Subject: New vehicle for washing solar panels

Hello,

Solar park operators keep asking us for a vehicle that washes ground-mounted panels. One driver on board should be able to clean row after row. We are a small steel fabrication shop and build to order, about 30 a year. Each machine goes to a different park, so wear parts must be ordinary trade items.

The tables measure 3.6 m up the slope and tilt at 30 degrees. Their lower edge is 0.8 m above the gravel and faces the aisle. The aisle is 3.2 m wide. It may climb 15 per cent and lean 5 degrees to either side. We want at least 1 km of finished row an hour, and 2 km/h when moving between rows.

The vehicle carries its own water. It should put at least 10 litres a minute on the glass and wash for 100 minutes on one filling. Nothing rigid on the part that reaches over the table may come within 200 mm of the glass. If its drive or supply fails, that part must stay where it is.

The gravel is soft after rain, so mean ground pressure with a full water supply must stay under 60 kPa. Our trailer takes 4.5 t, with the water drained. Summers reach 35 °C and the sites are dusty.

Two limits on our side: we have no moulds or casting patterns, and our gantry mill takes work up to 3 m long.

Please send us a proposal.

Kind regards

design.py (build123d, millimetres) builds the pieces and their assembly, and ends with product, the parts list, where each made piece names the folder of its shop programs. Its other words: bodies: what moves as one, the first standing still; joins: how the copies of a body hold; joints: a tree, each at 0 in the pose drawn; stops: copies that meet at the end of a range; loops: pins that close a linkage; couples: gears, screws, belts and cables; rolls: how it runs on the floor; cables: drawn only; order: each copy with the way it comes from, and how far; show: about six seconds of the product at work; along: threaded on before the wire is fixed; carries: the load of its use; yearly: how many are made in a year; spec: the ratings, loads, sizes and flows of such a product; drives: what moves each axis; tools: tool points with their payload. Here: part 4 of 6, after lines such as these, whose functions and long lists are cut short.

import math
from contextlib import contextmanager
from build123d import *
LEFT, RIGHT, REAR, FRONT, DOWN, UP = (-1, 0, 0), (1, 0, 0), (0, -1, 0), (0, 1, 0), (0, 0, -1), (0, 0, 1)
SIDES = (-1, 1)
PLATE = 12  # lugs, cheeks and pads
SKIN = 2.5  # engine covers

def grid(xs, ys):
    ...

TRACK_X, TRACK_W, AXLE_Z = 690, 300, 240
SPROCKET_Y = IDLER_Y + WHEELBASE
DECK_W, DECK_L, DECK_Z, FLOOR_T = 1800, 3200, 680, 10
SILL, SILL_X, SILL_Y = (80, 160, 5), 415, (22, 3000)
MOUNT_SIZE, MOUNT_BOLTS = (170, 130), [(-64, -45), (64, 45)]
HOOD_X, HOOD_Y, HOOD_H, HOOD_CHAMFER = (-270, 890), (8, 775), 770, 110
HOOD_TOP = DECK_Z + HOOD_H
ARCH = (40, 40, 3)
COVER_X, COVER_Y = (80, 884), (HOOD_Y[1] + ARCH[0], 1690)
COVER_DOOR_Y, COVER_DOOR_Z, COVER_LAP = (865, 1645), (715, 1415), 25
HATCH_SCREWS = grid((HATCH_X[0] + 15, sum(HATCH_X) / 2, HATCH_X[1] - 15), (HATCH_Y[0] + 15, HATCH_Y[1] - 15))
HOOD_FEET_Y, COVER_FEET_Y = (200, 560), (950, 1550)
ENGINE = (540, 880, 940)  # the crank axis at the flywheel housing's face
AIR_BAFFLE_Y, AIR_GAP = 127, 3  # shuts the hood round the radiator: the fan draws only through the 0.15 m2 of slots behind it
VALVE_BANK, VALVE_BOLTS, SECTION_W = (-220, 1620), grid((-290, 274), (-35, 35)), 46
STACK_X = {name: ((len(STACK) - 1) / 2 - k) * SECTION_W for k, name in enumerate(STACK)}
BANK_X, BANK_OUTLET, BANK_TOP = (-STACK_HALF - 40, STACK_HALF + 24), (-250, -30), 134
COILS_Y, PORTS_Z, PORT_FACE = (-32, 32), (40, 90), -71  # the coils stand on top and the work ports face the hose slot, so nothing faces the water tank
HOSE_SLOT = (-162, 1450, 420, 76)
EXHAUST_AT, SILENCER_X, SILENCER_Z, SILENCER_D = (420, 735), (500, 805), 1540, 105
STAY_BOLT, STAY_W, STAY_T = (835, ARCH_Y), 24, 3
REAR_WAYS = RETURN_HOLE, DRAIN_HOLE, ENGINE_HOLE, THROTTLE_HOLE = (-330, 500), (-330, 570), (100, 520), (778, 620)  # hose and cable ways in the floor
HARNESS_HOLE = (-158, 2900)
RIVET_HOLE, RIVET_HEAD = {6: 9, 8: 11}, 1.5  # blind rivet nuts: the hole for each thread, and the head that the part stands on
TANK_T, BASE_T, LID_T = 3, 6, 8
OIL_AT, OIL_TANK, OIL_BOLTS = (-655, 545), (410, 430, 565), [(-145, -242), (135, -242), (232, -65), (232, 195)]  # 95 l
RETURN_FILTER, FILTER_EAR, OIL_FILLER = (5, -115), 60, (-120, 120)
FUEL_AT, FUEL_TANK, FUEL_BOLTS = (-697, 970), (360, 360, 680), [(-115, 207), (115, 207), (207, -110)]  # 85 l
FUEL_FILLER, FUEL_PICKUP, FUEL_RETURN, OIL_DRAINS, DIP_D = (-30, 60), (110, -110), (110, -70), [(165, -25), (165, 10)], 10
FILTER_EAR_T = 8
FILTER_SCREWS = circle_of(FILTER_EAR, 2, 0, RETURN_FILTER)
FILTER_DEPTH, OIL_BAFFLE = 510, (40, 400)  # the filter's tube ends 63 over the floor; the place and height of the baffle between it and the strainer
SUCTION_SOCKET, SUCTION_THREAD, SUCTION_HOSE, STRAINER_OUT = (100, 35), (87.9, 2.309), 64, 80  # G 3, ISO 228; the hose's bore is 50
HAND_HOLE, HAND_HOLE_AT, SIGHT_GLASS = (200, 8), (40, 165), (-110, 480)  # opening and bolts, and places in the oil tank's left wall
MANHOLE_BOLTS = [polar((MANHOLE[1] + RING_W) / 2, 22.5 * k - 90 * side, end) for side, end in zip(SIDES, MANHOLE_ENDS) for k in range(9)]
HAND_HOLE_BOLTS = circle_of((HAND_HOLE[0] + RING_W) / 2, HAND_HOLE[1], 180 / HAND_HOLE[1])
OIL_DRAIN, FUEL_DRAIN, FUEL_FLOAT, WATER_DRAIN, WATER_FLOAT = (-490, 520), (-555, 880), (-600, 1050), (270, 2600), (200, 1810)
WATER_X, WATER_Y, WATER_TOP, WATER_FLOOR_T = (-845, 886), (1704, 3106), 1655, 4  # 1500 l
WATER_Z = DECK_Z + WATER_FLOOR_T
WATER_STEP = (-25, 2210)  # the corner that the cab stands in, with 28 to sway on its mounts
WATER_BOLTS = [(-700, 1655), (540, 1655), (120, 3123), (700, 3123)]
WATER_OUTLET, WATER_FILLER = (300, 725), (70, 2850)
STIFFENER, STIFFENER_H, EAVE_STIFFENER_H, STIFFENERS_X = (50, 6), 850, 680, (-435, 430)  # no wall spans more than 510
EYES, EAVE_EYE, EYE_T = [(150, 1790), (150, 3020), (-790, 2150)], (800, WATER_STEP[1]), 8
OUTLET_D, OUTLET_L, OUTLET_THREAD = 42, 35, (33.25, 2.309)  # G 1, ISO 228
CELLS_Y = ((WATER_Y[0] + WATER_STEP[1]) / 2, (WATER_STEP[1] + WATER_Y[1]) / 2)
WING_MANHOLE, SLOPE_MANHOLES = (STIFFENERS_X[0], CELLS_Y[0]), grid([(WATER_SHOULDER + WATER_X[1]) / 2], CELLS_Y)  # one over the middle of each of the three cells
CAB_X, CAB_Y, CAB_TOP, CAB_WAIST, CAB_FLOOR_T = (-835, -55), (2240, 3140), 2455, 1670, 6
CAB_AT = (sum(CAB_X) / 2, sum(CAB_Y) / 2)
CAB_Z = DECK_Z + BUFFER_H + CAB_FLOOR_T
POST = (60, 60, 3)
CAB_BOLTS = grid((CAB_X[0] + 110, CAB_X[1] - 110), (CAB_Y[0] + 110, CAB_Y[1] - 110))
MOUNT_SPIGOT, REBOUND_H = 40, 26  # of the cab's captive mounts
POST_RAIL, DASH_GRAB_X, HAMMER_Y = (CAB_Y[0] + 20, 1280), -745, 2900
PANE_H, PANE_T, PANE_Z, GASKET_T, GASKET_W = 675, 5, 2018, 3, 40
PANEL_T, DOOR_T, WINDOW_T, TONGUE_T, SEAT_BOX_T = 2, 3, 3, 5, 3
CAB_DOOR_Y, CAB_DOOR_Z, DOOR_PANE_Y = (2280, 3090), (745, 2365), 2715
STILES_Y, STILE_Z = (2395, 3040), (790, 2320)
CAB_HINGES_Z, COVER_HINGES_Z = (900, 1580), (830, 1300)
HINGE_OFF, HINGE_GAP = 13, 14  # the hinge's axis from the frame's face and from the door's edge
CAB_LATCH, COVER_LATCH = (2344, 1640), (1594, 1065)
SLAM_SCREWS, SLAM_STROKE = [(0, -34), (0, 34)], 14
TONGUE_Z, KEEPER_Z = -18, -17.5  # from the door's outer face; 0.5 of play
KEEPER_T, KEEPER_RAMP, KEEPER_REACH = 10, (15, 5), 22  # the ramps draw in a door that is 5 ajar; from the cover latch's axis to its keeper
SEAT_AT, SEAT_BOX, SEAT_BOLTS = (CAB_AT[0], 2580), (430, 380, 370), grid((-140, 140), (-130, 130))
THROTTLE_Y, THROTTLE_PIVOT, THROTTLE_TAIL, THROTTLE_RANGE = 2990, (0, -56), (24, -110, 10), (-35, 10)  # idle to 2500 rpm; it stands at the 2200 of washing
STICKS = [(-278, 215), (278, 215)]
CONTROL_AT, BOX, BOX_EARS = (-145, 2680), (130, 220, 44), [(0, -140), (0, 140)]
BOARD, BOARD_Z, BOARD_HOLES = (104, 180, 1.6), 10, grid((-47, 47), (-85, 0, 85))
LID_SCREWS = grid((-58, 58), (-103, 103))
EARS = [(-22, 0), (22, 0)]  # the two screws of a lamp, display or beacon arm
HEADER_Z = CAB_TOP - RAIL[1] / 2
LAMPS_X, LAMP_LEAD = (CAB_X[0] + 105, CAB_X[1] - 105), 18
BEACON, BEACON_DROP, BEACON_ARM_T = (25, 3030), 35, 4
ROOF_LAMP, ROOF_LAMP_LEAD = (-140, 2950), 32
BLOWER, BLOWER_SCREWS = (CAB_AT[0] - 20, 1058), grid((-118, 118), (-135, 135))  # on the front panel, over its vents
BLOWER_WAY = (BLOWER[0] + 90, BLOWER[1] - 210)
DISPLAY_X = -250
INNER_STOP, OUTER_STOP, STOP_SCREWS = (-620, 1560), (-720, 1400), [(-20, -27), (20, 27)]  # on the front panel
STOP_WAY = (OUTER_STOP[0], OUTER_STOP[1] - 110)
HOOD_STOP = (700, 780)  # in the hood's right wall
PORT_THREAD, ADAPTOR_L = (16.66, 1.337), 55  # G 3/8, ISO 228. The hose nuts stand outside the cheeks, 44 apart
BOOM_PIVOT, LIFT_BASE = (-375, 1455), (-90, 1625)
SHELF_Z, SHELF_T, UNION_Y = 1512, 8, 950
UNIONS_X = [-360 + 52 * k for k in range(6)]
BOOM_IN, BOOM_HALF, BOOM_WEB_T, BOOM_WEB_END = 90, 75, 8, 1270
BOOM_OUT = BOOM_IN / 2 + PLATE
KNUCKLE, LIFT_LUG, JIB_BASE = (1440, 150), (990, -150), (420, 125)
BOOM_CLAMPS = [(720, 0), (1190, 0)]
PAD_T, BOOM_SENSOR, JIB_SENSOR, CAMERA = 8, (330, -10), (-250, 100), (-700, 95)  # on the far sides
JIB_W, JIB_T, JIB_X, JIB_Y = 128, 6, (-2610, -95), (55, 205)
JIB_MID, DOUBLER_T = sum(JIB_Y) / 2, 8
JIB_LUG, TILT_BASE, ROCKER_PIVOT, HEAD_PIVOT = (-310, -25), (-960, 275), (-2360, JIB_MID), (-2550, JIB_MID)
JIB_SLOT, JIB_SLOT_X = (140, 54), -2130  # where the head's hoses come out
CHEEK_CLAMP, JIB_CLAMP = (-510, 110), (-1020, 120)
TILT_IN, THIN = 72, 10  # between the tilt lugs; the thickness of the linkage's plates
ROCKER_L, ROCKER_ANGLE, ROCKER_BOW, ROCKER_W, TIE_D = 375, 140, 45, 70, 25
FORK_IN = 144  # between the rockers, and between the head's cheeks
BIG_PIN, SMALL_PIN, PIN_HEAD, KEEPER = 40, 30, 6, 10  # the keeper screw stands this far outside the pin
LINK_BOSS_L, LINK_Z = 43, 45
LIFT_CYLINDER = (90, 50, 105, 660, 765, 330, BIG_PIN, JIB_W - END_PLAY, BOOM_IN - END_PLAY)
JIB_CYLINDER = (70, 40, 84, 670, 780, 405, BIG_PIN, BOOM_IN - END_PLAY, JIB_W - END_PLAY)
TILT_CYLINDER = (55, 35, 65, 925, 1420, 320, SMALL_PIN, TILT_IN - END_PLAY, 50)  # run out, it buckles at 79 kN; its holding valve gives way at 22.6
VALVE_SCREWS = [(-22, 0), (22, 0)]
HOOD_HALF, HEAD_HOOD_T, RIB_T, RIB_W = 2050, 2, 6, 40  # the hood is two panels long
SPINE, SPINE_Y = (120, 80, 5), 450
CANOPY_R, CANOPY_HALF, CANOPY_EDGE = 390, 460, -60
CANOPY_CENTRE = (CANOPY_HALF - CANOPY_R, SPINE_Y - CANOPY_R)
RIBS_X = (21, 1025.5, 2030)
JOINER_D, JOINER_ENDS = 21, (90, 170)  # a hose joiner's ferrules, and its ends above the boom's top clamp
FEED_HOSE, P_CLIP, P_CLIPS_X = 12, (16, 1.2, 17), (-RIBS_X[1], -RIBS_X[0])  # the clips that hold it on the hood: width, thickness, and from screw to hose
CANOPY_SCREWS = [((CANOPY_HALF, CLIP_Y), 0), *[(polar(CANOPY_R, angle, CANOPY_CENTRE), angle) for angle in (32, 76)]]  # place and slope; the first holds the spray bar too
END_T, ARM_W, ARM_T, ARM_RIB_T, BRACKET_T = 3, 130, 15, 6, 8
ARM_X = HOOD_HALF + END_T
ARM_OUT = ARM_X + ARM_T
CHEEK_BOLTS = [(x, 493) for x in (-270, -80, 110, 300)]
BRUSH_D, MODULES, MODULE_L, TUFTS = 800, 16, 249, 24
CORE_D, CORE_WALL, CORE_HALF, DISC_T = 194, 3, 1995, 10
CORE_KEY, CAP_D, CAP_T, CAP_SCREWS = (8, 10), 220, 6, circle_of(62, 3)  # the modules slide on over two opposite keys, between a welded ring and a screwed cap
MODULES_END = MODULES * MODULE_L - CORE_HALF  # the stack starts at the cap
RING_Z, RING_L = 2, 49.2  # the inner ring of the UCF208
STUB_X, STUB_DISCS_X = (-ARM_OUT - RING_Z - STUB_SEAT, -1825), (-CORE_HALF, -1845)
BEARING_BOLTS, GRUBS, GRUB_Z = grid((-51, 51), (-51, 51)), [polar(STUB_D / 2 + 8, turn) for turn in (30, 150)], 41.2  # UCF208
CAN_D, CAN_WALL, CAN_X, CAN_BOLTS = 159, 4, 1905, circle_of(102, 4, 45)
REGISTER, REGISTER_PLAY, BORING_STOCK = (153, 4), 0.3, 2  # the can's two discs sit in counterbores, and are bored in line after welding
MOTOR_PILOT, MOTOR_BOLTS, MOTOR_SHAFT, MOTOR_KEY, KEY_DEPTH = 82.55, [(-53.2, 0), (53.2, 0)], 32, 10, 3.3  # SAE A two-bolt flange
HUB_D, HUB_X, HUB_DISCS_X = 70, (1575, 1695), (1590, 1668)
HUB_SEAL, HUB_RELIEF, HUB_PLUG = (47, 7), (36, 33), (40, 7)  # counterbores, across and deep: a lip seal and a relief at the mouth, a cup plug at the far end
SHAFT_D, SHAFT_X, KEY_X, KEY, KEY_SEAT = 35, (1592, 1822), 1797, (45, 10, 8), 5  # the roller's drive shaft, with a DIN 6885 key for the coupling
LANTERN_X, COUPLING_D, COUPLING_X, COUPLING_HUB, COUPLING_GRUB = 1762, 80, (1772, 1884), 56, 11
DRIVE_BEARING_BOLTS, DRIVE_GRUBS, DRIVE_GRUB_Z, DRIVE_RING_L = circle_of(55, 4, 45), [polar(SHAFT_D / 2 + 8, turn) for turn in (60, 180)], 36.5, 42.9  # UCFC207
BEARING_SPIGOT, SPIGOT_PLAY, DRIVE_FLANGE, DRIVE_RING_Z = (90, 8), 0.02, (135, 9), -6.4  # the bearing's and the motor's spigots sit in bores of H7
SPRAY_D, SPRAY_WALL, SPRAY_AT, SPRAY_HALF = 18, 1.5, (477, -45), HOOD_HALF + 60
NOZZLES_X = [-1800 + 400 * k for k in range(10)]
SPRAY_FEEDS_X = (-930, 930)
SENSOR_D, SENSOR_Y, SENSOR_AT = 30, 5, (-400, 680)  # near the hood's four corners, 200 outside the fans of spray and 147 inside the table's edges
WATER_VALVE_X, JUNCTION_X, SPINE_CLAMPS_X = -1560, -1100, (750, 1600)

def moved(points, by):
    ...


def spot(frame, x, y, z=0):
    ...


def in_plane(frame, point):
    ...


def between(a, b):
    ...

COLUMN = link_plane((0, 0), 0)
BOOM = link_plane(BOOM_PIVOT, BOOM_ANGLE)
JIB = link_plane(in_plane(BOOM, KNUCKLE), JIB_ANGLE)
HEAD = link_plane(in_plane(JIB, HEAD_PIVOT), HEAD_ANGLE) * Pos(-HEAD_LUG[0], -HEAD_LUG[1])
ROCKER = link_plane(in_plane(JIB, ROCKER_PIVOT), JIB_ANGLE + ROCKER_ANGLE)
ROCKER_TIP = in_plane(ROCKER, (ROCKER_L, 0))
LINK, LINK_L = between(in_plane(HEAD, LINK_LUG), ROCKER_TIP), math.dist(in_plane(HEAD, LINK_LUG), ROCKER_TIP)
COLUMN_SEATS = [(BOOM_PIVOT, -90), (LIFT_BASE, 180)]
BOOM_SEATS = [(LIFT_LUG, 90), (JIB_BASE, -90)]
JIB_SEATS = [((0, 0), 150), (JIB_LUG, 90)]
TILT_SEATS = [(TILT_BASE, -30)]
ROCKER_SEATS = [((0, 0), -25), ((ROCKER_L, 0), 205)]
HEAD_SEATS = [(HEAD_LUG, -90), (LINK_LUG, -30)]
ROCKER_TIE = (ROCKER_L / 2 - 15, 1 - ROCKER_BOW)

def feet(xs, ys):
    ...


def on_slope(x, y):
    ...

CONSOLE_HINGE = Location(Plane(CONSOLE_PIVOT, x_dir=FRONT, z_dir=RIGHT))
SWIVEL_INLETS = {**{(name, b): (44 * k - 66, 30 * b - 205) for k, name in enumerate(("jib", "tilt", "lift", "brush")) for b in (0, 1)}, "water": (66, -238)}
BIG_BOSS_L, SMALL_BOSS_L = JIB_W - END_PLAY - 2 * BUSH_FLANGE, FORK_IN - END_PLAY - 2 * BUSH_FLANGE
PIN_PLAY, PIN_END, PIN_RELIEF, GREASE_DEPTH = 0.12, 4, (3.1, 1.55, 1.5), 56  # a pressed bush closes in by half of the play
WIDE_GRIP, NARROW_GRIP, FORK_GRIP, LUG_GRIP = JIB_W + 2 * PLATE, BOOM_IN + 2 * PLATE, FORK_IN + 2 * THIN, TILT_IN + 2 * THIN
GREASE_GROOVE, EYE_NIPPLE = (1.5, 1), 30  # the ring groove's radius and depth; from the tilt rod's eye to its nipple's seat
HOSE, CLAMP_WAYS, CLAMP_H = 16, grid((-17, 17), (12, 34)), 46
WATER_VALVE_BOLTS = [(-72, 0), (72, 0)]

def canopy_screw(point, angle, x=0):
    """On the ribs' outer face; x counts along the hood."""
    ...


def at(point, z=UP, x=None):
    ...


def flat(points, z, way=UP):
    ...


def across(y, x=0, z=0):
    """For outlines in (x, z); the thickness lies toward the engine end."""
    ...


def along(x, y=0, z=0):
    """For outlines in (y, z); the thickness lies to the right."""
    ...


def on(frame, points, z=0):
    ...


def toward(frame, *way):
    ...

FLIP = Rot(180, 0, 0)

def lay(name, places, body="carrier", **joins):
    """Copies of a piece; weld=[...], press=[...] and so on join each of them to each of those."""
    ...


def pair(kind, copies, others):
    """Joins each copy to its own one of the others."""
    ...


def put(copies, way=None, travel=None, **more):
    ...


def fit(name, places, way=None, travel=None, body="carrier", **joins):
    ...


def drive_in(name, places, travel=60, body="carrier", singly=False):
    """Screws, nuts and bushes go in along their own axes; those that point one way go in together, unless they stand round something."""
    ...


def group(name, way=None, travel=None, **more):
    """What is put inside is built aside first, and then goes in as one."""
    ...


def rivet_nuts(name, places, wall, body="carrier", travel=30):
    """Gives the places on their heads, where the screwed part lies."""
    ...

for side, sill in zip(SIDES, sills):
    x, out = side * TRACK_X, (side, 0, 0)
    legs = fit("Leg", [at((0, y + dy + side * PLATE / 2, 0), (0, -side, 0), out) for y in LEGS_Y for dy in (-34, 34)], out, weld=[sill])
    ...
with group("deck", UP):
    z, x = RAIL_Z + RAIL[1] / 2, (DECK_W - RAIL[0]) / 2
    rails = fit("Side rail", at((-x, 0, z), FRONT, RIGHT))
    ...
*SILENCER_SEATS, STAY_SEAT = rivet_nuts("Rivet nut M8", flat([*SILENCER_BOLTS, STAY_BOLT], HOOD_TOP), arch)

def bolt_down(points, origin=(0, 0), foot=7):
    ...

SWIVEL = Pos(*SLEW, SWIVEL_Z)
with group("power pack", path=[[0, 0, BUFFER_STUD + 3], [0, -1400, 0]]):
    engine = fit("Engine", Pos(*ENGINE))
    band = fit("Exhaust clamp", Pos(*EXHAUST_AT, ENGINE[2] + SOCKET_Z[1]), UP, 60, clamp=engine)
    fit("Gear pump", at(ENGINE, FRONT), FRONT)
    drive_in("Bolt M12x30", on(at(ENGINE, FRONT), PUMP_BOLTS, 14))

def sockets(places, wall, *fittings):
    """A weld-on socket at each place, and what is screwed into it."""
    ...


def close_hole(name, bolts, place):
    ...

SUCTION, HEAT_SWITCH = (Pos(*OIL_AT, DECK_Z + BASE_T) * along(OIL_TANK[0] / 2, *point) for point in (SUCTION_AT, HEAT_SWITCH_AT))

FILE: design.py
for name, centre, size, bolts, filler, pipes in (("Oil", OIL_AT, OIL_TANK, OIL_BOLTS, OIL_FILLER, {"Short": OIL_DRAINS}),
                                                 ("Fuel", FUEL_AT, FUEL_TANK, FUEL_BOLTS, FUEL_FILLER, {"Long": [FUEL_PICKUP], "Short": [FUEL_RETURN]})):
    with group(f"{name.lower()} tank", UP):
        foot = Pos(*centre, DECK_Z + BASE_T)
        base = fit(f"{name} tank base", Pos(*centre, DECK_Z))
        walls = fit("Oil service wall" if name == "Oil" else "Fuel tank wall", foot, UP, weld=base)
        walls += fit(f"{name} tank wall", foot * Rot(0, 0, 180), UP, weld=base + walls)
        if name == "Oil":
            fit("Oil baffle", foot * across(OIL_BAFFLE[0]), UP, weld=base + walls[1:])
            hand_hole, sight = (foot * at((-size[0] / 2, *point), LEFT) for point in (HAND_HOLE_AT, SIGHT_GLASS))
            fit("Hand hole ring", hand_hole, LEFT, weld=walls[:1])
        lid = fit(f"{name} tank lid", foot * Pos(0, 0, size[2]), UP, weld=walls)
        fit("Filler", foot * Pos(*filler, size[2] + LID_T), UP, weld=lid)
        for kind, points in pipes.items():
            fit(f"{kind} dip pipe", on(foot, points, size[2] + LID_T), UP, weld=lid)
        if name == "Oil":
            sockets([sight], walls[:1], "Sight glass")
            sockets([HEAT_SWITCH], walls[1:], "Heat switch")
            fit("Suction socket", SUCTION, RIGHT, weld=walls[1:])
            drive_in("Suction strainer", [SUCTION * Pos(0, 0, SUCTION_SOCKET[1])], 300)
            sockets(flat([OIL_DRAIN], DECK_Z, DOWN), base, "Drain plug")
            close_hole("Hand hole", HAND_HOLE_BOLTS, hand_hole)
        else:
            sockets(flat([FUEL_DRAIN, FUEL_FLOAT], DECK_Z, DOWN), base, "Drain plug", "Float switch")
    bolt_down(bolts, centre, BASE_T)
OIL_LID, FUEL_LID = Pos(*OIL_AT, DECK_Z + BASE_T + OIL_TANK[2] + LID_T), Pos(*FUEL_AT, DECK_Z + BASE_T + FUEL_TANK[2] + LID_T)
fit("Oil filter", OIL_LID * Pos(*RETURN_FILTER), UP)
drive_in("Bolt M8x16", on(OIL_LID, FILTER_SCREWS, FILTER_EAR_T))

# Water tank: built through its open bottom and closed by the floor. A man gets into each cell, welds all that stands on the floor all round,
# so that no crevice is left, and then blasts it and lines it with epoxy
with group("water tank", UP):
    shell = fit("Water shell", across(0))
    inner = fit("Water inner wall", along(WATER_STEP[0]), LEFT, weld=shell)
    step = fit("Water step wall", across(WATER_STEP[1]), DOWN, weld=inner)
    wing = fit("Water wing", across(0), LEFT, weld=step + shell)
    inside = fit("Baffle", across(WATER_STEP[1]), DOWN, weld=shell + step)
    rear = fit("Water rear wall", across(WATER_Y[0] + TANK_T), REAR, weld=shell + wing)
    front = fit("Water front wall", across(WATER_Y[1]), FRONT, weld=shell + inner)
    inside += fit("Long tie", along(WATER_STEP[0], WATER_Y[0] + TANK_T, WATER_Z), DOWN, weld=rear + step)
    for name, wall, points, (dx, dy, _) in (("Wall", rear, grid(STIFFENERS_X, [WATER_Y[0]]), FRONT), ("Wall", step, [(STIFFENERS_X[0], WATER_STEP[1])], REAR),
                                            ("Wall", front, [(STIFFENERS_X[1], WATER_Y[1])], REAR), ("Wall", inner, [(WATER_STEP[0], CELLS_Y[1])], RIGHT),
                                            ("Eave", shell, [(WATER_X[1], CELLS_Y[1])], LEFT)):
        inside += fit(f"{name} stiffener", [at((*point, WATER_Z), (dy, -dx, 0), (dx, dy, 0)) * Pos(TANK_T, 0, -STIFFENER[1] / 2) for point in points], DOWN, 900, weld=wall)
    base = fit("Water floor", Pos(0, 0, DECK_Z), DOWN, weld=shell + inner + step + wing + rear + front + inside)
    fit("Outlet socket", across(WATER_Y[0], *WATER_OUTLET), REAR, weld=rear)
    fit("Filler", Pos(*WATER_FILLER, WATER_TOP), UP, weld=shell)
    pair("weld", fit("Lifting eye", [along(x, y, WATER_TOP) for x, y in EYES], UP), shell * 2 + wing)
    fit("Lifting eye", on_slope(*EAVE_EYE) * along(0), UP, weld=shell)
    manholes = [Pos(*WING_MANHOLE, WATER_TOP), *(on_slope(*point) for point in SLOPE_MANHOLES)]
    for place, sheet in zip(manholes, (wing, shell, shell)):
        fit("Manhole ring", place, UP, weld=sheet)
    sockets(flat([WATER_DRAIN, WATER_FLOAT], DECK_Z, DOWN), base, "Drain plug", "Long float switch")
    for place in manholes:
        close_hole("Manhole", MANHOLE_BOLTS, place)
    drive_in("Stop cock", [across(WATER_Y[0] - OUTLET_L, *WATER_OUTLET)])
bolt_down(WATER_BOLTS, foot=WATER_FLOOR_T)


def hang_door(name, build, hinges, frame, slide):
    out = (math.copysign(1, hinges[0].position.X), 0, 0)
    with group(f"{name} door", path=[[0, slide, 0], [400 * v for v in out]]):
        door = build()
    for hinge in hinges:
        put(lay("Hinge post", hinge, weld=frame) + lay("Hinge leaf", hinge, f"{name} door", weld=door), out)
    return door


def glaze(kind, place, frame, body="carrier"):
    way = toward(place, 0, 0, 1)
    seal = fit(f"{kind} gasket", place, way, body=body, glue=frame)
    fit(f"{kind} pane", place * Pos(0, 0, GASKET_T), way, body=body, glue=seal)


# Cab
CAB_LOCK, COVER_LOCK = at((CAB_X[0] - DOOR_T, *CAB_LATCH), LEFT, REAR), at((COVER_X[1] + DOOR_T, *COVER_LATCH), RIGHT, FRONT)
CAB_HINGES = [at((CAB_X[0] - HINGE_OFF, CAB_DOOR_Y[1] + HINGE_GAP, z), UP, FRONT) for z in CAB_HINGES_Z]
COVER_HINGES = [at((COVER_X[1] + HINGE_OFF, COVER_DOOR_Y[0] - HINGE_GAP, z), UP, REAR) for z in COVER_HINGES_Z]
CONTROL, SEAT = Pos(*CONTROL_AT, CAB_Z), Pos(*SEAT_AT, CAB_Z + SEAT_BOX[2])
CONSOLE = SEAT * CONSOLE_HINGE
LAMPS = [at((x, y + side * RIVET_HEAD, HEADER_Z), (0, side, 0), (-side, 0, 0)) for side, y in zip(SIDES, CAB_Y) for x in LAMPS_X]
DISPLAY = at((DISPLAY_X, CAB_Y[1] - POST[0] - RIVET_HEAD, CAB_WAIST), REAR, LEFT)
STOPS = [at((INNER_STOP[0], CAB_Y[1], INNER_STOP[1]), REAR, RIGHT), at((OUTER_STOP[0], CAB_Y[1] + PANEL_T, OUTER_STOP[1]), FRONT, LEFT)]
BEACON_Z = HEADER_Z - BEACON_DROP + BEACON_ARM_T
HAMMER, THROTTLE = (at((CAB_X[1] - POST[0] - RIVET_HEAD, y, CAB_WAIST), LEFT, REAR) for y in (HAMMER_Y, THROTTLE_Y))
BLOWER_SEAT = at((BLOWER[0], CAB_Y[1] + PANEL_T, BLOWER[1]), FRONT, LEFT)
fit("Cab mount", flat(CAB_BOLTS, DECK_Z), UP)
with group("cab", UP):
    (x0, x1), (y0, y1), half = CAB_X, CAB_Y, POST[0] / 2
    base = fit("Cab floor", Pos(0, 0, CAB_Z - CAB_FLOOR_T))
    seat_box = fit("Seat box", across(SEAT_AT[1], SEAT_AT[0], CAB_Z), UP, weld=base)
    for side in SIDES:
        fit("Seat box end", at((SEAT_AT[0], SEAT_AT[1] + side * (SEAT_BOX[1] / 2 - 2 * SEAT_BOX_T), CAB_Z), (0, side, 0), (-side, 0, 0)), (0, side, 0), weld=base + seat_box)
    posts = fit("Cab post", flat(grid((x0 + half, x1 - half), (y0 + half, y1 - half)), CAB_Z), UP, weld=base)
    rear, front, left, right = posts[::2], posts[1::2], posts[:2], posts[2:]
    rear_frame = fit("Rear waist rail", at((x0 + POST[0], y0 + half, CAB_WAIST), RIGHT), REAR, weld=rear)
    front_frame = fit("Dash rail", at((x1 - POST[0], y1 - half, CAB_WAIST), LEFT, FRONT), FRONT, weld=front)
    right_frame = fit("Side waist rail", at((x1 - half, y0 + POST[0], CAB_WAIST), FRONT), RIGHT, weld=right)
    rear_frame += fit("End header", at((x0 + POST[0], y0 + half, HEADER_Z), RIGHT, REAR), UP, weld=rear)
    front_frame += fit("End header", at((x0 + POST[0], y1 - half, HEADER_Z), RIGHT, FRONT), UP, weld=front)
    right_frame += fit("Beacon header", at((x1 - half, y1 - POST[0], HEADER_Z), REAR, RIGHT), UP, weld=right)
    header = fit("Side header", at((x0 + half, y0 + POST[0], HEADER_Z), FRONT), UP, weld=left)
    fit("Latch keeper", CAB_LOCK * along(CAB_LATCH[0] - y0 - POST[0] - KEEPER_T), LEFT, weld=left[:1])
    fit("Grab rail", at((x0, *POST_RAIL), REAR, UP), LEFT, weld=left[:1])
    fit("Grab rail", at((DASH_GRAB_X, y1 - POST[0], CAB_WAIST), DOWN), REAR, 100, weld=front_frame[:1])
    fit("Rear panel", across(y0), REAR, weld=rear + rear_frame[:1])
    fit("Front panel", across(y1 + PANEL_T), FRONT, weld=front + front_frame[:1])
    fit("Side panel", along(x1), RIGHT, weld=right + right_frame[:1])
    fit("Roof", at((*CAB_AT, CAB_TOP + SKIN), DOWN), UP, weld=header + rear_frame[1:] + front_frame[1:] + right_frame[1:])
    fit("Cab grommet", flat([HARNESS_HOLE], CAB_Z), DOWN)
    fit("Panel grommet", [at((x, y1 + PANEL_T, z), FRONT) for x, z in (STOP_WAY, BLOWER_WAY)], FRONT)
    drive_in("Lead grommet", [place * Pos(0, LAMP_LEAD, -RIVET_HEAD) for place in LAMPS] + [along(x1, BEACON[1], HEADER_Z)], 100)
    lamp_seats = rivet_nuts("Long rivet nut M6", [seat for place in LAMPS for seat in on(place, EARS, -RIVET_HEAD)], rear_frame[1:] + front_frame[1:])
    beacon_seats = rivet_nuts("Long rivet nut M6", on(along(x1, BEACON[1], HEADER_Z), EARS), right_frame[1:])
    display_seats = rivet_nuts("Long rivet nut M6", on(DISPLAY, EARS, -RIVET_HEAD), front_frame[:1], travel=150)
    doorway = [[-100, 0, 0], [0, -300, 0], [-900, 0, 0]]
    pair("crimp", put(lay("Long rivet nut M6", on(THROTTLE, EARS, -RIVET_HEAD)), path=doorway), right_frame[:1])
    put(lay("Throttle base", THROTTLE) + lay("Throttle lever", THROTTLE * Pos(*THROTTLE_PIVOT), "throttle"), path=doorway)
    put(lay("Button screw M6x25", on(THROTTLE, EARS, 5)), path=doorway)
    hammer_seats = rivet_nuts("Long rivet nut M6", on(HAMMER, EARS, -RIVET_HEAD), right_frame[:1])
    fit("Escape hammer", HAMMER, LEFT, 100)
    drive_in("Button screw M6x25", [seat * Pos(0, 0, 5) for seat in hammer_seats])
    fit("Blower", BLOWER_SEAT, FRONT)
    drive_in("Button screw M6x12", on(BLOWER_SEAT * FLIP, BLOWER_SCREWS, PANEL_T), 150)
    fit("Roof lamp", Pos(*ROOF_LAMP, CAB_TOP + SKIN), UP)
    drive_in("Bolt M10x16", flat([ROOF_LAMP], CAB_TOP, DOWN), 150)
    with group("controller", path=[[0, 0, 500], [-1200, 0, 0]]):
        fit("Control box", CONTROL)
        fit("Control board", CONTROL * Pos(0, 0, BOARD_Z), UP)
        drive_in("Cap screw M3x8", on(CONTROL, BOARD_HOLES, BOARD_Z + BOARD[2]))
        fit("Control lid", CONTROL * Pos(0, 0, BOX[2]), UP)
        drive_in("Cap screw M4x12", on(CONTROL, LID_SCREWS, BOX[2] + 4))
    drive_in("Button screw M6x12", on(CONTROL, BOX_EARS, 5), 500)
    with group("seat", LEFT):
        put(lay("Seat", SEAT) + lay("Console", CONSOLE, "console"))
        for point, body in zip(STICKS, ("console", "carrier")):
            fit("Joystick", SEAT * Pos(*point, 340), UP, body=body)
    for x, y in SEAT_BOLTS:  # through the window in the box's front end
        put(lay("Bolt M8x16", SEAT * Pos(x, y, -SEAT_BOX_T) * FLIP), path=[[0, 0, -170], [-x, 0, 0], [0, 340, 0], [-900, 0, 0]])
    fit("Display", DISPLAY, REAR, 100)
    drive_in("Button screw M6x25", [seat * Pos(0, 0, 5) for seat in display_seats], 150)
    for place in STOPS:
        fit("Stop base", place, toward(place, 0, 0, 1), 100)
        put(lay("Cap screw M4x12", on(place, STOP_SCREWS, 2.5)), path=[[100 * v for v in toward(place, 0, 0, 1)], [-1200, 0, 0]])
        drive_in("Lock nut M4", [seat * FLIP for seat in on(place, STOP_SCREWS, -PANEL_T)])
        put(lay("Stop lid", place) + lay("Stop button", place), toward(place, 0, 0, 1), 100)
    glaze("End", at((CAB_AT[0], y0, PANE_Z), REAR), rear + rear_frame)
    glaze("End", at((CAB_AT[0], y1, PANE_Z), FRONT), front + front_frame)
    glaze("Side", at((x1, CAB_AT[1], PANE_Z), RIGHT), right + right_frame)
    drive_in("Work lamp", LAMPS)
    drive_in("Button screw M6x25", [seat * Pos(0, 0, 5) for seat in lamp_seats])
    fit("Beacon arm", across(BEACON[1], x1 + RIVET_HEAD, HEADER_Z), RIGHT)
    drive_in("Button screw M6x25", [seat * Pos(0, 0, BEACON_ARM_T) for seat in beacon_seats])
    fit("Beacon", Pos(*BEACON, BEACON_Z), UP)
    drive_in("Bolt M10x16", flat([BEACON], BEACON_Z - BEACON_ARM_T, DOWN))
drive_in("Bolt M16x120", flat(CAB_BOLTS, CAB_Z), 140, singly=True)
drive_in("Rebound pad", flat(CAB_BOLTS, DECK_Z - FLOOR_T, DOWN), 150, singly=True)
drive_in("Lock nut M16", flat(CAB_BOLTS, DECK_Z - FLOOR_T - REBOUND_H, DOWN), singly=True)


def cab_door():
    leaf = fit("Cab door", along(CAB_X[0] - DOOR_T), body="cab door")
    fit("Door stile", flat(grid([CAB_X[0] + ARCH[0] / 2], STILES_Y), STILE_Z[0]), RIGHT, body="cab door", weld=leaf)
    put(lay("Slam case", CAB_LOCK, "cab door") + lay("Slam bolt", CAB_LOCK, "cab latch"), RIGHT)
    drive_in("Button screw M6x12", on(CAB_LOCK, SLAM_SCREWS), body="cab door")
    return leaf


door = hang_door("cab", cab_door, CAB_HINGES, left[1:], 17)
glaze("End", at((CAB_X[0] - DOOR_T, DOOR_PANE_Y, PANE_Z), LEFT), door, "cab door")


def cover_feet(xs, ys, cover):
    fit("Cover foot", [at((x - side * SKIN, y, DECK_Z), UP, (-side, 0, 0)) for side, x in zip(SIDES, xs) for y in ys], DOWN, weld=cover)


def cover_door():
    leaf = fit("Cover door", along(COVER_X[1]), body="cover door")
    fit("Door window", along(COVER_X[1] - WINDOW_T), LEFT, body="cover door", glue=leaf)
    put(lay("Latch housing", COVER_LOCK, "cover door") + lay("Latch handle", COVER_LOCK, "cover latch"), RIGHT)
    drive_in("Nut M22", [COVER_LOCK * FLIP * Pos(0, 0, DOOR_T)], body="cover door")
    fit("Latch tongue", COVER_LOCK * Pos(0, 0, TONGUE_Z - TONGUE_T), LEFT, body="cover latch")
    drive_in("Button screw M6x12", [COVER_LOCK * FLIP * Pos(0, 0, TONGUE_T - TONGUE_Z)], body="cover latch")
    return leaf


# Engine covers and exhaust
with group("hood", UP):
    wall = fit("Hood wall", Pos(0, 0, DECK_Z))
    lid = fit("Hood lid", along(0), UP, weld=wall)
    cover_feet(HOOD_X, HOOD_FEET_Y, wall)
    fit("Air baffle", across(AIR_BAFFLE_Y), DOWN, 800, weld=wall + lid)
    drive_in("Hood stop", [along(HOOD_X[1], *HOOD_STOP)])
    drive_in("Nut M22", [along(HOOD_X[1], *HOOD_STOP) * FLIP * Pos(0, 0, SKIN)])
    seats = rivet_nuts("Rivet nut M6", flat(HATCH_SCREWS, HOOD_TOP), lid)
    fit("Hatch", Pos(0, 0, HOOD_TOP + RIVET_HEAD), UP)
    drive_in("Button screw M6x20", [seat * Pos(0, 0, SKIN) for seat in seats])
with group("pump cover", UP):
    cover = fit("Pump cover", across(0))
    cover_feet(COVER_X, COVER_FEET_Y, cover)
    fit("Latch keeper", COVER_LOCK * along(KEEPER_REACH), FRONT, weld=cover)
drive_in("Bolt M6x16", flat(feet(HOOD_X, HOOD_FEET_Y) + feet(COVER_X, COVER_FEET_Y), DECK_Z - FLOOR_T, DOWN), 150, singly=True)
hang_door("cover", cover_door, COVER_HINGES, cover, -17)
with group("exhaust", UP):
    can = fit("Silencer", Pos(0, EXHAUST_AT[1], SILENCER_Z))
    fit("Downpipe", across(EXHAUST_AT[1]), LEFT, weld=can, clamp=band)  # the band is drawn up through the hatch
    tail = fit("Tailpipe", across(EXHAUST_AT[1]), RIGHT, weld=can)
    fit("Pipe stay", along(STAY_BOLT[0]), FRONT, weld=tail)
drive_in("Button screw M8x30", [*(seat * Pos(0, 0, 5) for seat in SILENCER_SEATS), STAY_SEAT * Pos(0, 0, STAY_T)])


def bushes(name, frame, centre, bosses, length, body):
    pair("press", drive_in(name, [frame * Pos(*centre) * turn * Pos(0, 0, length / 2) for turn in (Pos(), FLIP)], body=body), bosses)


def pin_up(name, d, frame, seat, grip, body):
    place = frame * Pos(*seat[0], grip / 2) * Rot(0, 0, seat[1])
    drive_in(name, [place], body=body)
    drive_in("Bolt M8x16", [place * Pos(d / 2 + KEEPER, 0, PIN_HEAD)], body=body)
    drive_in("Grease nipple", [place * Pos(0, 0, PIN_HEAD)], body=body)


def clamps(places, screw, body):
    drive_in("Hose clamp", places, body=body)
    drive_in(screw, [place * Pos(0, 0, CLAMP_H) for place in places], body=body)


def far_side(frame, point, half):
    return frame * Pos(*point) * FLIP * Pos(0, 0, half)


def both_sides(frame, points, half):
    return [frame * Pos(*point) * turn * Pos(0, 0, half) for turn in (Pos(), FLIP) for point in points]


RAMS = {name: (size, between(base, tip), math.dist(base, tip)) for name, size, base, tip in (
    ("lift", LIFT_CYLINDER, LIFT_BASE, in_plane(BOOM, LIFT_LUG)),
    ("jib", JIB_CYLINDER, in_plane(BOOM, JIB_BASE), in_plane(JIB, JIB_LUG)),
    ("tilt", TILT_CYLINDER, in_plane(JIB, TILT_BASE), ROCKER_TIP))}


def valve_seat(name):
    size, frame, _ = RAMS[name]
    return frame * Pos(0.6 * size[3], 0, size[2] / 2 + 12)


def ram(name, way):
    _, frame, length = RAMS[name]
    with group(f"{name} cylinder", toward(frame, 0, way, 0)):
        put(lay(f"{name.title()} barrel", frame, f"{name} barrel") + lay(f"{name.title()} rod", frame * Pos(length, 0, 0), f"{name} rod"))
        fit("Holding valve", valve_seat(name), REAR, body=f"{name} barrel")
        drive_in("Cap screw M6x40", on(valve_seat(name), VALVE_SCREWS, 30), body=f"{name} barrel")


# Boom
PADS = {"boom": far_side(BOOM, BOOM_SENSOR, BOOM_OUT), "jib": far_side(JIB, JIB_SENSOR, JIB_W / 2 + PLATE), "camera": far_side(JIB, CAMERA, JIB_W / 2 + PLATE)}
with group("boom", toward(BOOM, 1, 0, 0)):
    sides = fit("Boom side", BOOM * Pos(0, 0, -BOOM_OUT), body="boom")
    webs = fit("Boom web", [BOOM * at((0, side * (BOOM_HALF - 10) - BOOM_WEB_T / 2, 0), FRONT) for side in SIDES], REAR, body="boom", weld=sides)
    cap = fit("Boom cap", BOOM * along(BOOM_WEB_END), REAR, body="boom", weld=sides + webs)
    sides += fit("Boom side", BOOM * Pos(0, 0, BOOM_IN / 2), REAR, body="boom", weld=webs + cap)
    bosses = fit("Boom boss", on(BOOM, [(0, 0), KNUCKLE], -BIG_BOSS_L / 2), REAR, body="boom", weld=sides)
    fit("Boom hoop", BOOM, toward(BOOM, 0, -1, 0), body="boom", weld=webs[:1])
    fit("Sensor pad", PADS["boom"], FRONT, body="boom", weld=sides[:1])
    for centre, boss in zip([(0, 0), KNUCKLE], bosses):
        bushes("Big bush", BOOM, centre, [boss], BIG_BOSS_L, "boom")
pin_up("Boom pin", BIG_PIN, COLUMN, COLUMN_SEATS[0], WIDE_GRIP, "column")
ram("lift", -1)
pin_up("Boom pin", BIG_PIN, COLUMN, COLUMN_SEATS[1], WIDE_GRIP, "column")
pin_up("Cylinder pin", BIG_PIN, BOOM, BOOM_SEATS[0], NARROW_GRIP, "boom")
UNIONS = flat(grid(UNIONS_X, [UNION_Y]), SHELF_Z + SHELF_T)
fit("Union", UNIONS, UP, body="column")
drive_in("Nut M22", [place * FLIP * Pos(0, 0, SHELF_T) for place in UNIONS], body="column")

# Jib and tilt linkage
with group("jib", toward(JIB, -1, 0, 0)):
    halves = fit("Near jib half", JIB, body="jib")
    halves += fit("Far jib half", JIB, FRONT, body="jib", weld=halves)
    fit("Jib cap", JIB * at((JIB_X[0] - JIB_T, JIB_MID, 0), RIGHT, DOWN), toward(JIB, -1, 0, 0), body="jib", weld=halves)
    fit("Jib doubler", JIB * at((0, JIB_Y[1], 0), FRONT), UP, body="jib", weld=halves)
    for half, side, way in zip(halves, (1, -1), (REAR, FRONT)):
        cheek = fit("Jib cheek", JIB * Pos(0, 0, side * (JIB_W + PLATE) / 2 - PLATE / 2), way, body="jib", weld=[half])
        fit("Tilt lug", JIB * Pos(0, 0, side * (TILT_IN + THIN) / 2 - THIN / 2), UP, body="jib", weld=[half])
    fit("Sensor pad", [PADS["jib"], PADS["camera"]], FRONT, body="jib", weld=cheek)
    bosses = fit("Jib boss", on(JIB, [ROCKER_PIVOT, HEAD_PIVOT], -SMALL_BOSS_L / 2), REAR, body="jib", weld=halves)
    for centre, boss in zip([ROCKER_PIVOT, HEAD_PIVOT], bosses):
        bushes("Small bush", JIB, centre, [boss], SMALL_BOSS_L, "jib")
pin_up("Boom pin", BIG_PIN, JIB, JIB_SEATS[0], WIDE_GRIP, "jib")
ram("jib", 1)
pin_up("Cylinder pin", BIG_PIN, BOOM, BOOM_SEATS[1], NARROW_GRIP, "boom")
pin_up("Boom pin", BIG_PIN, JIB, JIB_SEATS[1], WIDE_GRIP, "jib")
with group("rocker", UP):
    rockers = fit("Rocker", [ROCKER * Pos(0, 0, z) for z in (FORK_IN / 2, -FORK_GRIP / 2)], body="rocker")
    fit("Rocker tie", ROCKER * Pos(*ROCKER_TIE, 3 - FORK_GRIP / 2), REAR, body="rocker", weld=rockers)
pin_up("Linkage pin", SMALL_PIN, ROCKER, ROCKER_SEATS[0], FORK_GRIP, "rocker")
ram("tilt", -1)
pin_up("Tilt pin", SMALL_PIN, JIB, TILT_SEATS[0], LUG_GRIP, "jib")
clamps(both_sides(BOOM, BOOM_CLAMPS, BOOM_OUT), "Cap screw M8x55", "boom")
clamps([*both_sides(JIB, [CHEEK_CLAMP], JIB_W / 2 + PLATE), JIB * Pos(*JIB_CLAMP, JIB_W / 2)], "Cap screw M8x55", "jib")
for name, pad, body in zip(("Inclinometer", "Inclinometer", "Camera"), PADS.values(), ("boom", "jib", "jib")):
    fit(name, pad * Pos(0, 0, PAD_T), FRONT, body=body)
    drive_in("Button screw M6x12", on(pad, EARS, PAD_T + 5), body=body)


def crosswise(x, way=1):
    """A section through the head at x: its x is sideways, its y up, and its z runs down the slope (way 1) or up it."""
    return HEAD * at((x, 0, 0), (way, 0, 0), (0, 0, -way))


# Head
ABOVE, BELOW, DOWNHILL, UPHILL = (toward(HEAD, *way) for way in ((0, 1, 0), (0, -1, 0), (1, 0, 0), (-1, 0, 0)))
SPINE_TOP = HEAD * at((0, SPINE_Y + SPINE[1], 0), FRONT)
BRACKETS = [[HEAD * at((end * ARM_X, SENSOR_Y + side * end * BRACKET_T / 2, 0), (0, -side * end, 0), (end, 0, 0)) for side in SIDES] for end in SIDES]
SENSORS = [HEAD * at((end * (ARM_X + SENSOR_AT[0]), SENSOR_Y + BRACKET_T / 2, side * SENSOR_AT[1]), FRONT) for end, side in grid(SIDES, SIDES)]
BARS = [crosswise(0, way) * Pos(*SPRAY_AT) for way in SIDES]
P_CLIPS = {way: [crosswise(x, way) * canopy_screw(*CANOPY_SCREWS[1]) * Pos(0, 0, HEAD_HOOD_T) for x in P_CLIPS_X] for way in SIDES}

with group("head", BELOW):
    spine = fit("Spine", crosswise(-ARM_X) * Pos(0, SPINE_Y + SPINE[1] / 2), body="head")
    for z, way in ((SPINE[0] / 2, REAR), (-FORK_IN / 2, FRONT)):
        fit("Spine pad", HEAD * Pos(0, 0, z), way, body="head", weld=spine)
    ribs = {(end, way): fit("Rib", [crosswise(end * x, way) for x in RIBS_X], BELOW, body="head", weld=spine) for end in SIDES for way in SIDES}
    for end, name, way, bracket in zip(SIDES, ("Bearing arm", "Motor arm"), (UPHILL, DOWNHILL), BRACKETS):
        sheet = fit("End sheet", crosswise(end * HOOD_HALF, end), way, body="head", weld=[ribs[end, -1][-1], ribs[end, 1][-1]])
        plate_arm = fit(name, crosswise(end * ARM_X, end), way, body="head", weld=spine + sheet)
        fit("Arm rib", [HEAD * at((end * ARM_OUT, 0, z - end * ARM_RIB_T / 2), (0, 0, end), (end, 0, 0)) for z in (-52, 52)], way, body="head", weld=plate_arm)
        fit("Sensor bracket", bracket, way, body="head", weld=sheet)
    units = (WATER_VALVE_X, JUNCTION_X)
    unit_seats = rivet_nuts("Rivet nut M8", [seat for x in units for seat in on(SPINE_TOP * Pos(x, 0), WATER_VALVE_BOLTS)], spine, "head")
    clamp_seats = rivet_nuts("Rivet nut M8", on(SPINE_TOP, grid(SPINE_CLAMPS_X, [0])), spine, "head")
    for way, out in ((-1, REAR), (1, FRONT)):
        for x in (0, -way * (HOOD_HALF + 1)):
            put(lay("Hood panel", crosswise(x, way), "head"), path=[[14 * v for v in out], [900 * v for v in ABOVE]])
        screws = lambda screw, z, clips=(): [crosswise(end * x, way) * canopy_screw(*screw) * Pos(0, 0, z + P_CLIP[1] * (end * x in clips)) for end in SIDES for x in RIBS_X]
        drive_in("P clip", P_CLIPS[way], body="head")
        for screw, clips in zip(CANOPY_SCREWS[1:], (P_CLIPS_X, ())):
            drive_in("Button screw M6x12", screws(screw, HEAD_HOOD_T, clips), body="head")
        with group(f"spray bar {way + 2}", out):
            line = BARS[way > 0]
            bar = fit("Spray bar", line, body="head")
            put(lay("Nozzle", [line * Pos(0, 0, z) for z in NOZZLES_X], "head", clamp=bar) + lay("Feed saddle", [line * Pos(0, 0, z) * Rot(0, 0, 180) for z in SPRAY_FEEDS_X], "head", clamp=bar)
                + lay("Bar clip", [line * Pos(0, 0, end * x) for end in SIDES for x in RIBS_X], "head", clamp=bar), UPHILL)
            pair("crimp", drive_in("Bar cap", [line * turn * Pos(0, 0, SPRAY_HALF) for turn in (Pos(), FLIP)], body="head"), bar)
        drive_in("Button screw M6x12", screws(CANOPY_SCREWS[0], HEAD_HOOD_T + 5), body="head")
        fit("Head cheek", HEAD * Pos(0, 0, -way * (FORK_IN + THIN) / 2 - THIN / 2), out, body="head")
        drive_in("Bolt M10x20", [HEAD * at((x, y, -way * FORK_GRIP / 2), (0, 0, -way)) for x, y in CHEEK_BOLTS], body="head")
    with group("roller", BELOW):
        core = fit("Core tube", crosswise(-CORE_HALF), body="brush")
        seamed = lambda x: crosswise(x) * Rot(0, 0, 30)  # the tube's seam lies between the plug welds
        with group("stub", UPHILL):
            stub = fit("Stub shaft", crosswise(STUB_X[0]), body="brush")
            discs = fit("Stub disc", [seamed(x) for x in STUB_DISCS_X], DOWNHILL, body="brush", weld=stub)
        pair("weld", discs, core)
        with group("hub", DOWNHILL):
            hub = fit("Drive hub", crosswise(HUB_X[0]), body="brush")
            fit("Hub disc", [seamed(x) for x in HUB_DISCS_X], DOWNHILL, body="brush", weld=hub + core)
            fit("Hub plug", crosswise(HUB_X[0], -1), UPHILL, 60, "brush", press=hub)
        keyed = lambda x: crosswise(x) * Rot(0, 0, 45)
        fit("Core ring", crosswise(MODULES_END), DOWNHILL, body="brush", weld=core)
        for turn, way in ((0, ABOVE), (180, BELOW)):  # stitch welded turn about, so that the tube stays straight
            fit("Core key", keyed(2 - CORE_HALF) * Rot(0, 0, turn) * Pos((CORE_D + CORE_KEY[0]) / 2, 0), way, body="brush", weld=core)
        fit("Hub seal", crosswise(HUB_X[1] - HUB_SEAL[1]), DOWNHILL, body="brush", press=hub)  # then the hub is packed with waterproof grease
        for k in range(MODULES):
            fit("Bristle module", keyed(MODULES_END - (k + 1) * MODULE_L), UPHILL, body="brush")
        fit("Core cap", seamed(-CORE_HALF - CAP_T), UPHILL, body="brush")
        drive_in("Bolt M8x16", [seat * FLIP for seat in on(seamed(-CORE_HALF - CAP_T), CAP_SCREWS)], body="brush")
    bearing = crosswise(-ARM_OUT, -1)
    put(lay("Bearing housing", bearing, "head") + lay("Bearing ring", bearing * Pos(0, 0, RING_Z), "brush"), UPHILL)
    fit("Stub washer", bearing * Pos(0, 0, RING_Z + RING_L), UPHILL, body="brush")  # the roller hangs on it
    drive_in("Stainless bolt M12x25", [bearing * Pos(0, 0, RING_Z + RING_L + CAP_T)], body="brush")
    drive_in("Set screw M8x8", [bearing * at((x, y, GRUB_Z + RING_Z), (x, y, 0), UP) for x, y in GRUBS], 12, "brush")
    drive_in("Bolt M14x30", on(bearing, BEARING_BOLTS, 16), body="head")
    with group("brush drive", DOWNHILL):  # a second self-aligning bearing carries the roller, whose hub slides on the shaft; the coupling passes only torque
        can = fit("Can tube", crosswise(CAN_X - REGISTER[1]), body="head")
        floor = fit("Can floor", crosswise(CAN_X - PLATE), UPHILL, body="head", weld=can)
        fit("Can flange", crosswise(ARM_OUT), DOWNHILL, body="head", weld=can)
        lantern = fit("Lantern tube", crosswise(LANTERN_X - REGISTER[1]), UPHILL, body="head", weld=floor)
        fit("Lantern end", crosswise(LANTERN_X - PLATE), UPHILL, body="head", weld=lantern)
        with group("drive shaft", DOWNHILL):
            fit("Drive shaft", crosswise(SHAFT_X[0]), body="brush")
            drive_in("Shaft key", [crosswise(KEY_X) * at((SHAFT_D / 2 - KEY_SEAT, 0, 0), RIGHT, UP)], body="brush")
            fit("Coupling", crosswise(COUPLING_X[0]), DOWNHILL, body="brush")
            drive_in("Set screw M8x8", [crosswise(COUPLING_X[0]) * at((0, SHAFT_D / 2 + 8, COUPLING_GRUB), FRONT)], 12, "brush")
        bearing = crosswise(LANTERN_X - PLATE, -1)
        put(lay("Drive bearing housing", bearing, "head") + lay("Drive bearing ring", bearing * Pos(0, 0, DRIVE_RING_Z), "brush"), UPHILL)
        drive_in("Stainless bolt M12x25", on(bearing, DRIVE_BEARING_BOLTS, DRIVE_FLANGE[1]), body="head")
        drive_in("Set screw M8x8", [bearing * at((x, y, DRIVE_GRUB_Z + DRIVE_RING_Z), (x, y, 0), UP) for x, y in DRIVE_GRUBS], 12, "brush")
        put(lay("Brush motor", crosswise(CAN_X), "head") + lay("Motor shaft", crosswise(CAN_X), "brush"), DOWNHILL)
        drive_in("Cap screw M12x30", on(crosswise(CAN_X), MOTOR_BOLTS, 14), body="head")
    drive_in("Stainless bolt M12x25", on(crosswise(ARM_OUT), CAN_BOLTS, THIN), body="head")
    fit("Gap sensor", SENSORS, ABOVE, body="head")
    drive_in("Nut M30", [place * FLIP * Pos(0, 0, BRACKET_T) for place in SENSORS], body="head")
    fit("Sensor shroud", SENSORS, BELOW, body="head")
    for name, x in zip(("Water valve", "Junction box"), units):
        fit(name, SPINE_TOP * Pos(x, 0, RIVET_HEAD), ABOVE, body="head")
    drive_in("Bolt M8x30", [seat * Pos(0, 0, 9) for seat in unit_seats], body="head")
    clamps(clamp_seats, "Cap screw M8x70", "head")
pin_up("Linkage pin", SMALL_PIN, HEAD, HEAD_SEATS[0], FORK_GRIP, "head")
with group("link", toward(HEAD, -1, 0.3, 0)):
    plates = fit("Link plate", [LINK * Pos(0, 0, side * LINK_Z - THIN / 2) for side in (1, -1)], body="link")
    boss = fit("Jib boss", LINK * Pos(0, 0, -SMALL_BOSS_L / 2), REAR, body="link", weld=plates)
    short = pair("weld", drive_in("Link boss", both_sides(LINK, [(LINK_L, 0)], SMALL_BOSS_L / 2 - LINK_BOSS_L), body="link"), plates)
    bushes("Small bush", LINK, (0, 0), boss, SMALL_BOSS_L, "link")
    bushes("Small bush", LINK, (LINK_L, 0), short, SMALL_BOSS_L, "link")
pin_up("Linkage pin", SMALL_PIN, HEAD, HEAD_SEATS[1], FORK_GRIP, "head")
pin_up("Tip pin", SMALL_PIN, ROCKER, ROCKER_SEATS[1], FORK_GRIP, "rocker")
drive_in("Grease nipple", [far_side(ROCKER, (ROCKER_L, 0), FORK_GRIP / 2 + PIN_END)], body="rocker")
drive_in("Grease nipple", [RAMS["tilt"][1] * along(RAMS["tilt"][2] + EYE_NIPPLE)], body="tilt rod")


# ---- Hoses and cables. Their ties, and the spiral guards that they wear where they pass a plate's edge, are not drawn
CABLES = []


def cable(d, *way, finish="black rubber", bend=None):
    """way: corners, each run of them after the name of the body that carries it. The corners are rounded as widely as bend and their neighbours allow."""
    body, corners = "carrier", []
    for item in way:
        if isinstance(item, str):
            body = item
        else:
            corners.append((body, Vector(item)))
    legs = [b - a for (_, a), (_, b) in zip(corners, corners[1:])]
    cuts = [0, *(max(d, (bend or 3.5 * d) * math.tan(math.radians(a.get_angle(b) / 2))) for a, b in zip(legs, legs[1:])), 0]
    room = [1, *(min(1, leg.length / (a + b + 1e-9)) for leg, a, b in zip(legs, cuts, cuts[1:])), 1]
    through = []
    for k, leg in enumerate(legs):
        for end, sign in ((k, 1), (k + 1, -1)):
            point = corners[end][1] + leg.normalized() * (sign * cuts[end] * min(room[end:end + 2]))
            if not through or math.dist(tuple(point), through[-1][1]) > 4 or end == len(legs):
                through.append([corners[end][0], [round(v, 1) for v in point], [round(v, 3) for v in leg.normalized()]])
    CABLES.append({"d": d, "finish": finish, "through": through})


def spots(frame, *points):
    return [spot(frame, *point) for point in points]


def port(section, b, y, z):
    """The A or B line of a valve section: out of the bank's face as far as y, and from there up or down to z."""
    x, level = VALVE_BANK[0] + STACK_X[section], DECK_Z + PORTS_Z[b]
    return [(x, VALVE_BANK[1] + PORT_FACE, level), (x, y, level), (x, y, z)]


def under_deck(section, b, z):
    """Down through the slot, inboard of the sill's mounts."""
    *above, (x, y, _) = port(section, b, HOSE_SLOT[1] + 20 - 35 * b, z)
    return [*above, (max(x, MOUNT_SIZE[0] / 2 - SILL_X + HOSE), y, z)]


def over_deck(section, b, z):
    return port(section, b, HOSE_SLOT[1] + 23 + 22 * b, z)


def into_swivel(way):
    x, z = SWIVEL_INLETS[way]
    return spots(SWIVEL, (x, 170, z), (x, 84, z))


def up_the_column(outlet, z, start=ADAPTOR_L, out=56):
    """From the rotary union's head, which turns with the column, so that nothing twists: out through the cheek's window, and up to z."""
    first, corner = spots(SWIVEL * outlet, (0, 0, start), (0, 0, start + out))
    return ["column", first, corner, (*corner[:2], z)]


def slack_loop(union):
    """Out to the right and back to the boom: the length that the boom takes when it leans out."""
    gap = 20 * (len(UNIONS) - 1 - union)
    return ["column", spot(UNIONS[union], 0, 0, 95), (UNIONS_X[union], UNION_Y, 1690 + gap), (170 - gap, UNION_Y - gap / 2, 1690 + gap), (170 - gap, UNION_Y - gap / 2, 2030 - gap),
            (-270 - gap, UNION_Y + 30 - gap / 2, 1930 - gap)]


def along_the_boom(side, y, z):
    """Through one way of the clamps on the boom."""
    return ["boom", *spots(BOOM, *[(x, y, side * (BOOM_OUT + z)) for x in (640, 1290)])]


def into_the_jib(side, y, z, lane):
    """In an arch over the knuckle into the jib's open end; lane: (y, z) inside it."""
    out, rise = side * (BOOM_OUT + z), lane[0] - JIB_MID
    return [*along_the_boom(side, y, z), spot(BOOM, 1580 + rise, y - 10, out + side * 6), "jib", *spots(JIB, (85, 245 + rise, out / 2), (-90, *lane), (-400, *lane))]


def beside_the_jib(side, z, y):
    """In a wider arch over the knuckle, and down to the height y on the jib's cheek."""
    out, rise = side * (JIB_W / 2 + PLATE + 12), z - 12
    return [*along_the_boom(side, -17, z), spot(BOOM, 1630 + rise, -45 - rise, side * (BOOM_OUT + z + 10)), "jib", *spots(JIB, (70, 300 + rise, out), (-130, y + 40, out + side * 8))]


def joined(way):
    """A crimped steel joiner in the hose between the boom's top clamp and its arch, so that the length that flexes can be changed alone."""
    start, ahead = Vector(way[2]), (Vector(way[3]) - Vector(way[2])).normalized()
    cable(JOINER_D, "boom", *[start + ahead * far for far in JOINER_ENDS], finish="zinc steel")
    return way


def to_the_head(side, z, lane):
    x = JIB_SLOT_X + JIB_MID - lane[0]
    return [*spots(JIB, (x + 30, *lane), (x - 25, -25, lane[1]), (x - 110, z - 75, side * (105 + z))), "head", spot(HEAD, 60 - z, 640 + z, side * (105 + z))]


def over_the_hood(side, *points):
    return [spot(HEAD, x, CANOPY_CENTRE[1] + (CANOPY_R + lift) * math.sin(math.radians(angle)), side * (CANOPY_CENTRE[0] + (CANOPY_R + lift) * math.cos(math.radians(angle)))) for x, angle, lift in points]


# Oil: tank, strainer, triple pump, valve bank, cooler, return filter. Each pump has its own inlet plate and relief, and feeds only the sections behind it.
# Washing, at 2200 rpm, the tracks get 31 l/min for 1.2 km/h, shared by their compensators, the brush 24 for 150 rpm, the boom and water pump 18. Little is
# dumped: 5.6 to 9.6 kW of heat, which cooler and tank shed at 57 to 73 C on a day of 35. At 80 C the tank's switch warns, and the controller ends the pass.
# With the brush stopped, a valve on its inlet sends its oil to the tracks: 62 l/min at 2500 rpm for 2.4 km/h. Reliefs: tracks 230 bar, brush 140, boom 180;
# on them the engine is asked 37 of its 47 kW, with fan and alternator. Port reliefs: slew 120 bar, the tilt's push 95.
# The pump draws 82 l/min at most, at 0.7 m/s; with cold oil of 250 cSt the hose loses 0.03 bar, which the tank's head makes good.
RETURN_PORT, (_, y, z) = spot(OIL_LID, RETURN_FILTER[0], RETURN_FILTER[1] - 64, 42), SUCTION.position
cable(SUCTION_HOSE, spot(SUCTION, 0, 0, SUCTION_SOCKET[1] + STRAINER_OUT), (185, y, z), (185, ENGINE[1] + 197, z), (ENGINE[0] - 80, ENGINE[1] + 197, z), bend=195)
cable(24, (ENGINE[0] - 60, ENGINE[1] + 93, ENGINE[2]), (190, ENGINE[1] + 93, ENGINE[2]), (190, 1330, 860), (190, VALVE_BANK[1], 765), (VALVE_BANK[0] + BANK_X[1], VALVE_BANK[1], 765))
for k, inlet in ((1, "boom inlet"), (2, "brush inlet")):
    x, y, z, end = 190 + 28 * k, ENGINE[1] + 93 + 104 * k, 1060 - 30 * k, (VALVE_BANK[0] + STACK_X[inlet], VALVE_BANK[1] + COILS_Y[0])
    cable(19, (ENGINE[0] - 60, y, ENGINE[2]), (x, y, ENGINE[2]), (x, 1400, z), (x, end[1], z), (*end, z), (*end, DECK_Z + BANK_TOP))
outlet, drop = moved([BANK_OUTLET], VALVE_BANK)[0], (VALVE_BANK[0] + STACK_X["boom inlet"], HOSE_SLOT[1] - 10)
cable(34, (*outlet, DECK_Z + BANK_TOP), (*outlet, 1110), (*drop, 1110), (*drop, 335), (-255, 1000, 335), (-255, 720, 335), (*RETURN_HOLE, 335),
      (*RETURN_HOLE, 1236), (-399, 167, 1236), (-399, 167, 1130), bend=104)
cable(34, (-789, 167, 1130), (-789, 167, RETURN_PORT[2]), (-650, 260, RETURN_PORT[2]), RETURN_PORT, bend=104)
for side, pipe_at in zip(SIDES, OIL_DRAINS[::-1]):  # the travel motors' case drains
    x, y, lane = DRAIN_HOLE[0], DRAIN_HOLE[1] - 7 * side, 7 * side - 205
    cable(10, (side * (TRACK_X - 250), SPROCKET_Y, AXLE_Z - 34), (side * 180, SPROCKET_Y, AXLE_Z - 34), (side * 180, 1900, 270), (lane, 1200, 270), (lane, y, 270), (x, y, 270), (x, y, 1350),
          spot(OIL_LID, *pipe_at, 90), spot(OIL_LID, *pipe_at, 30))
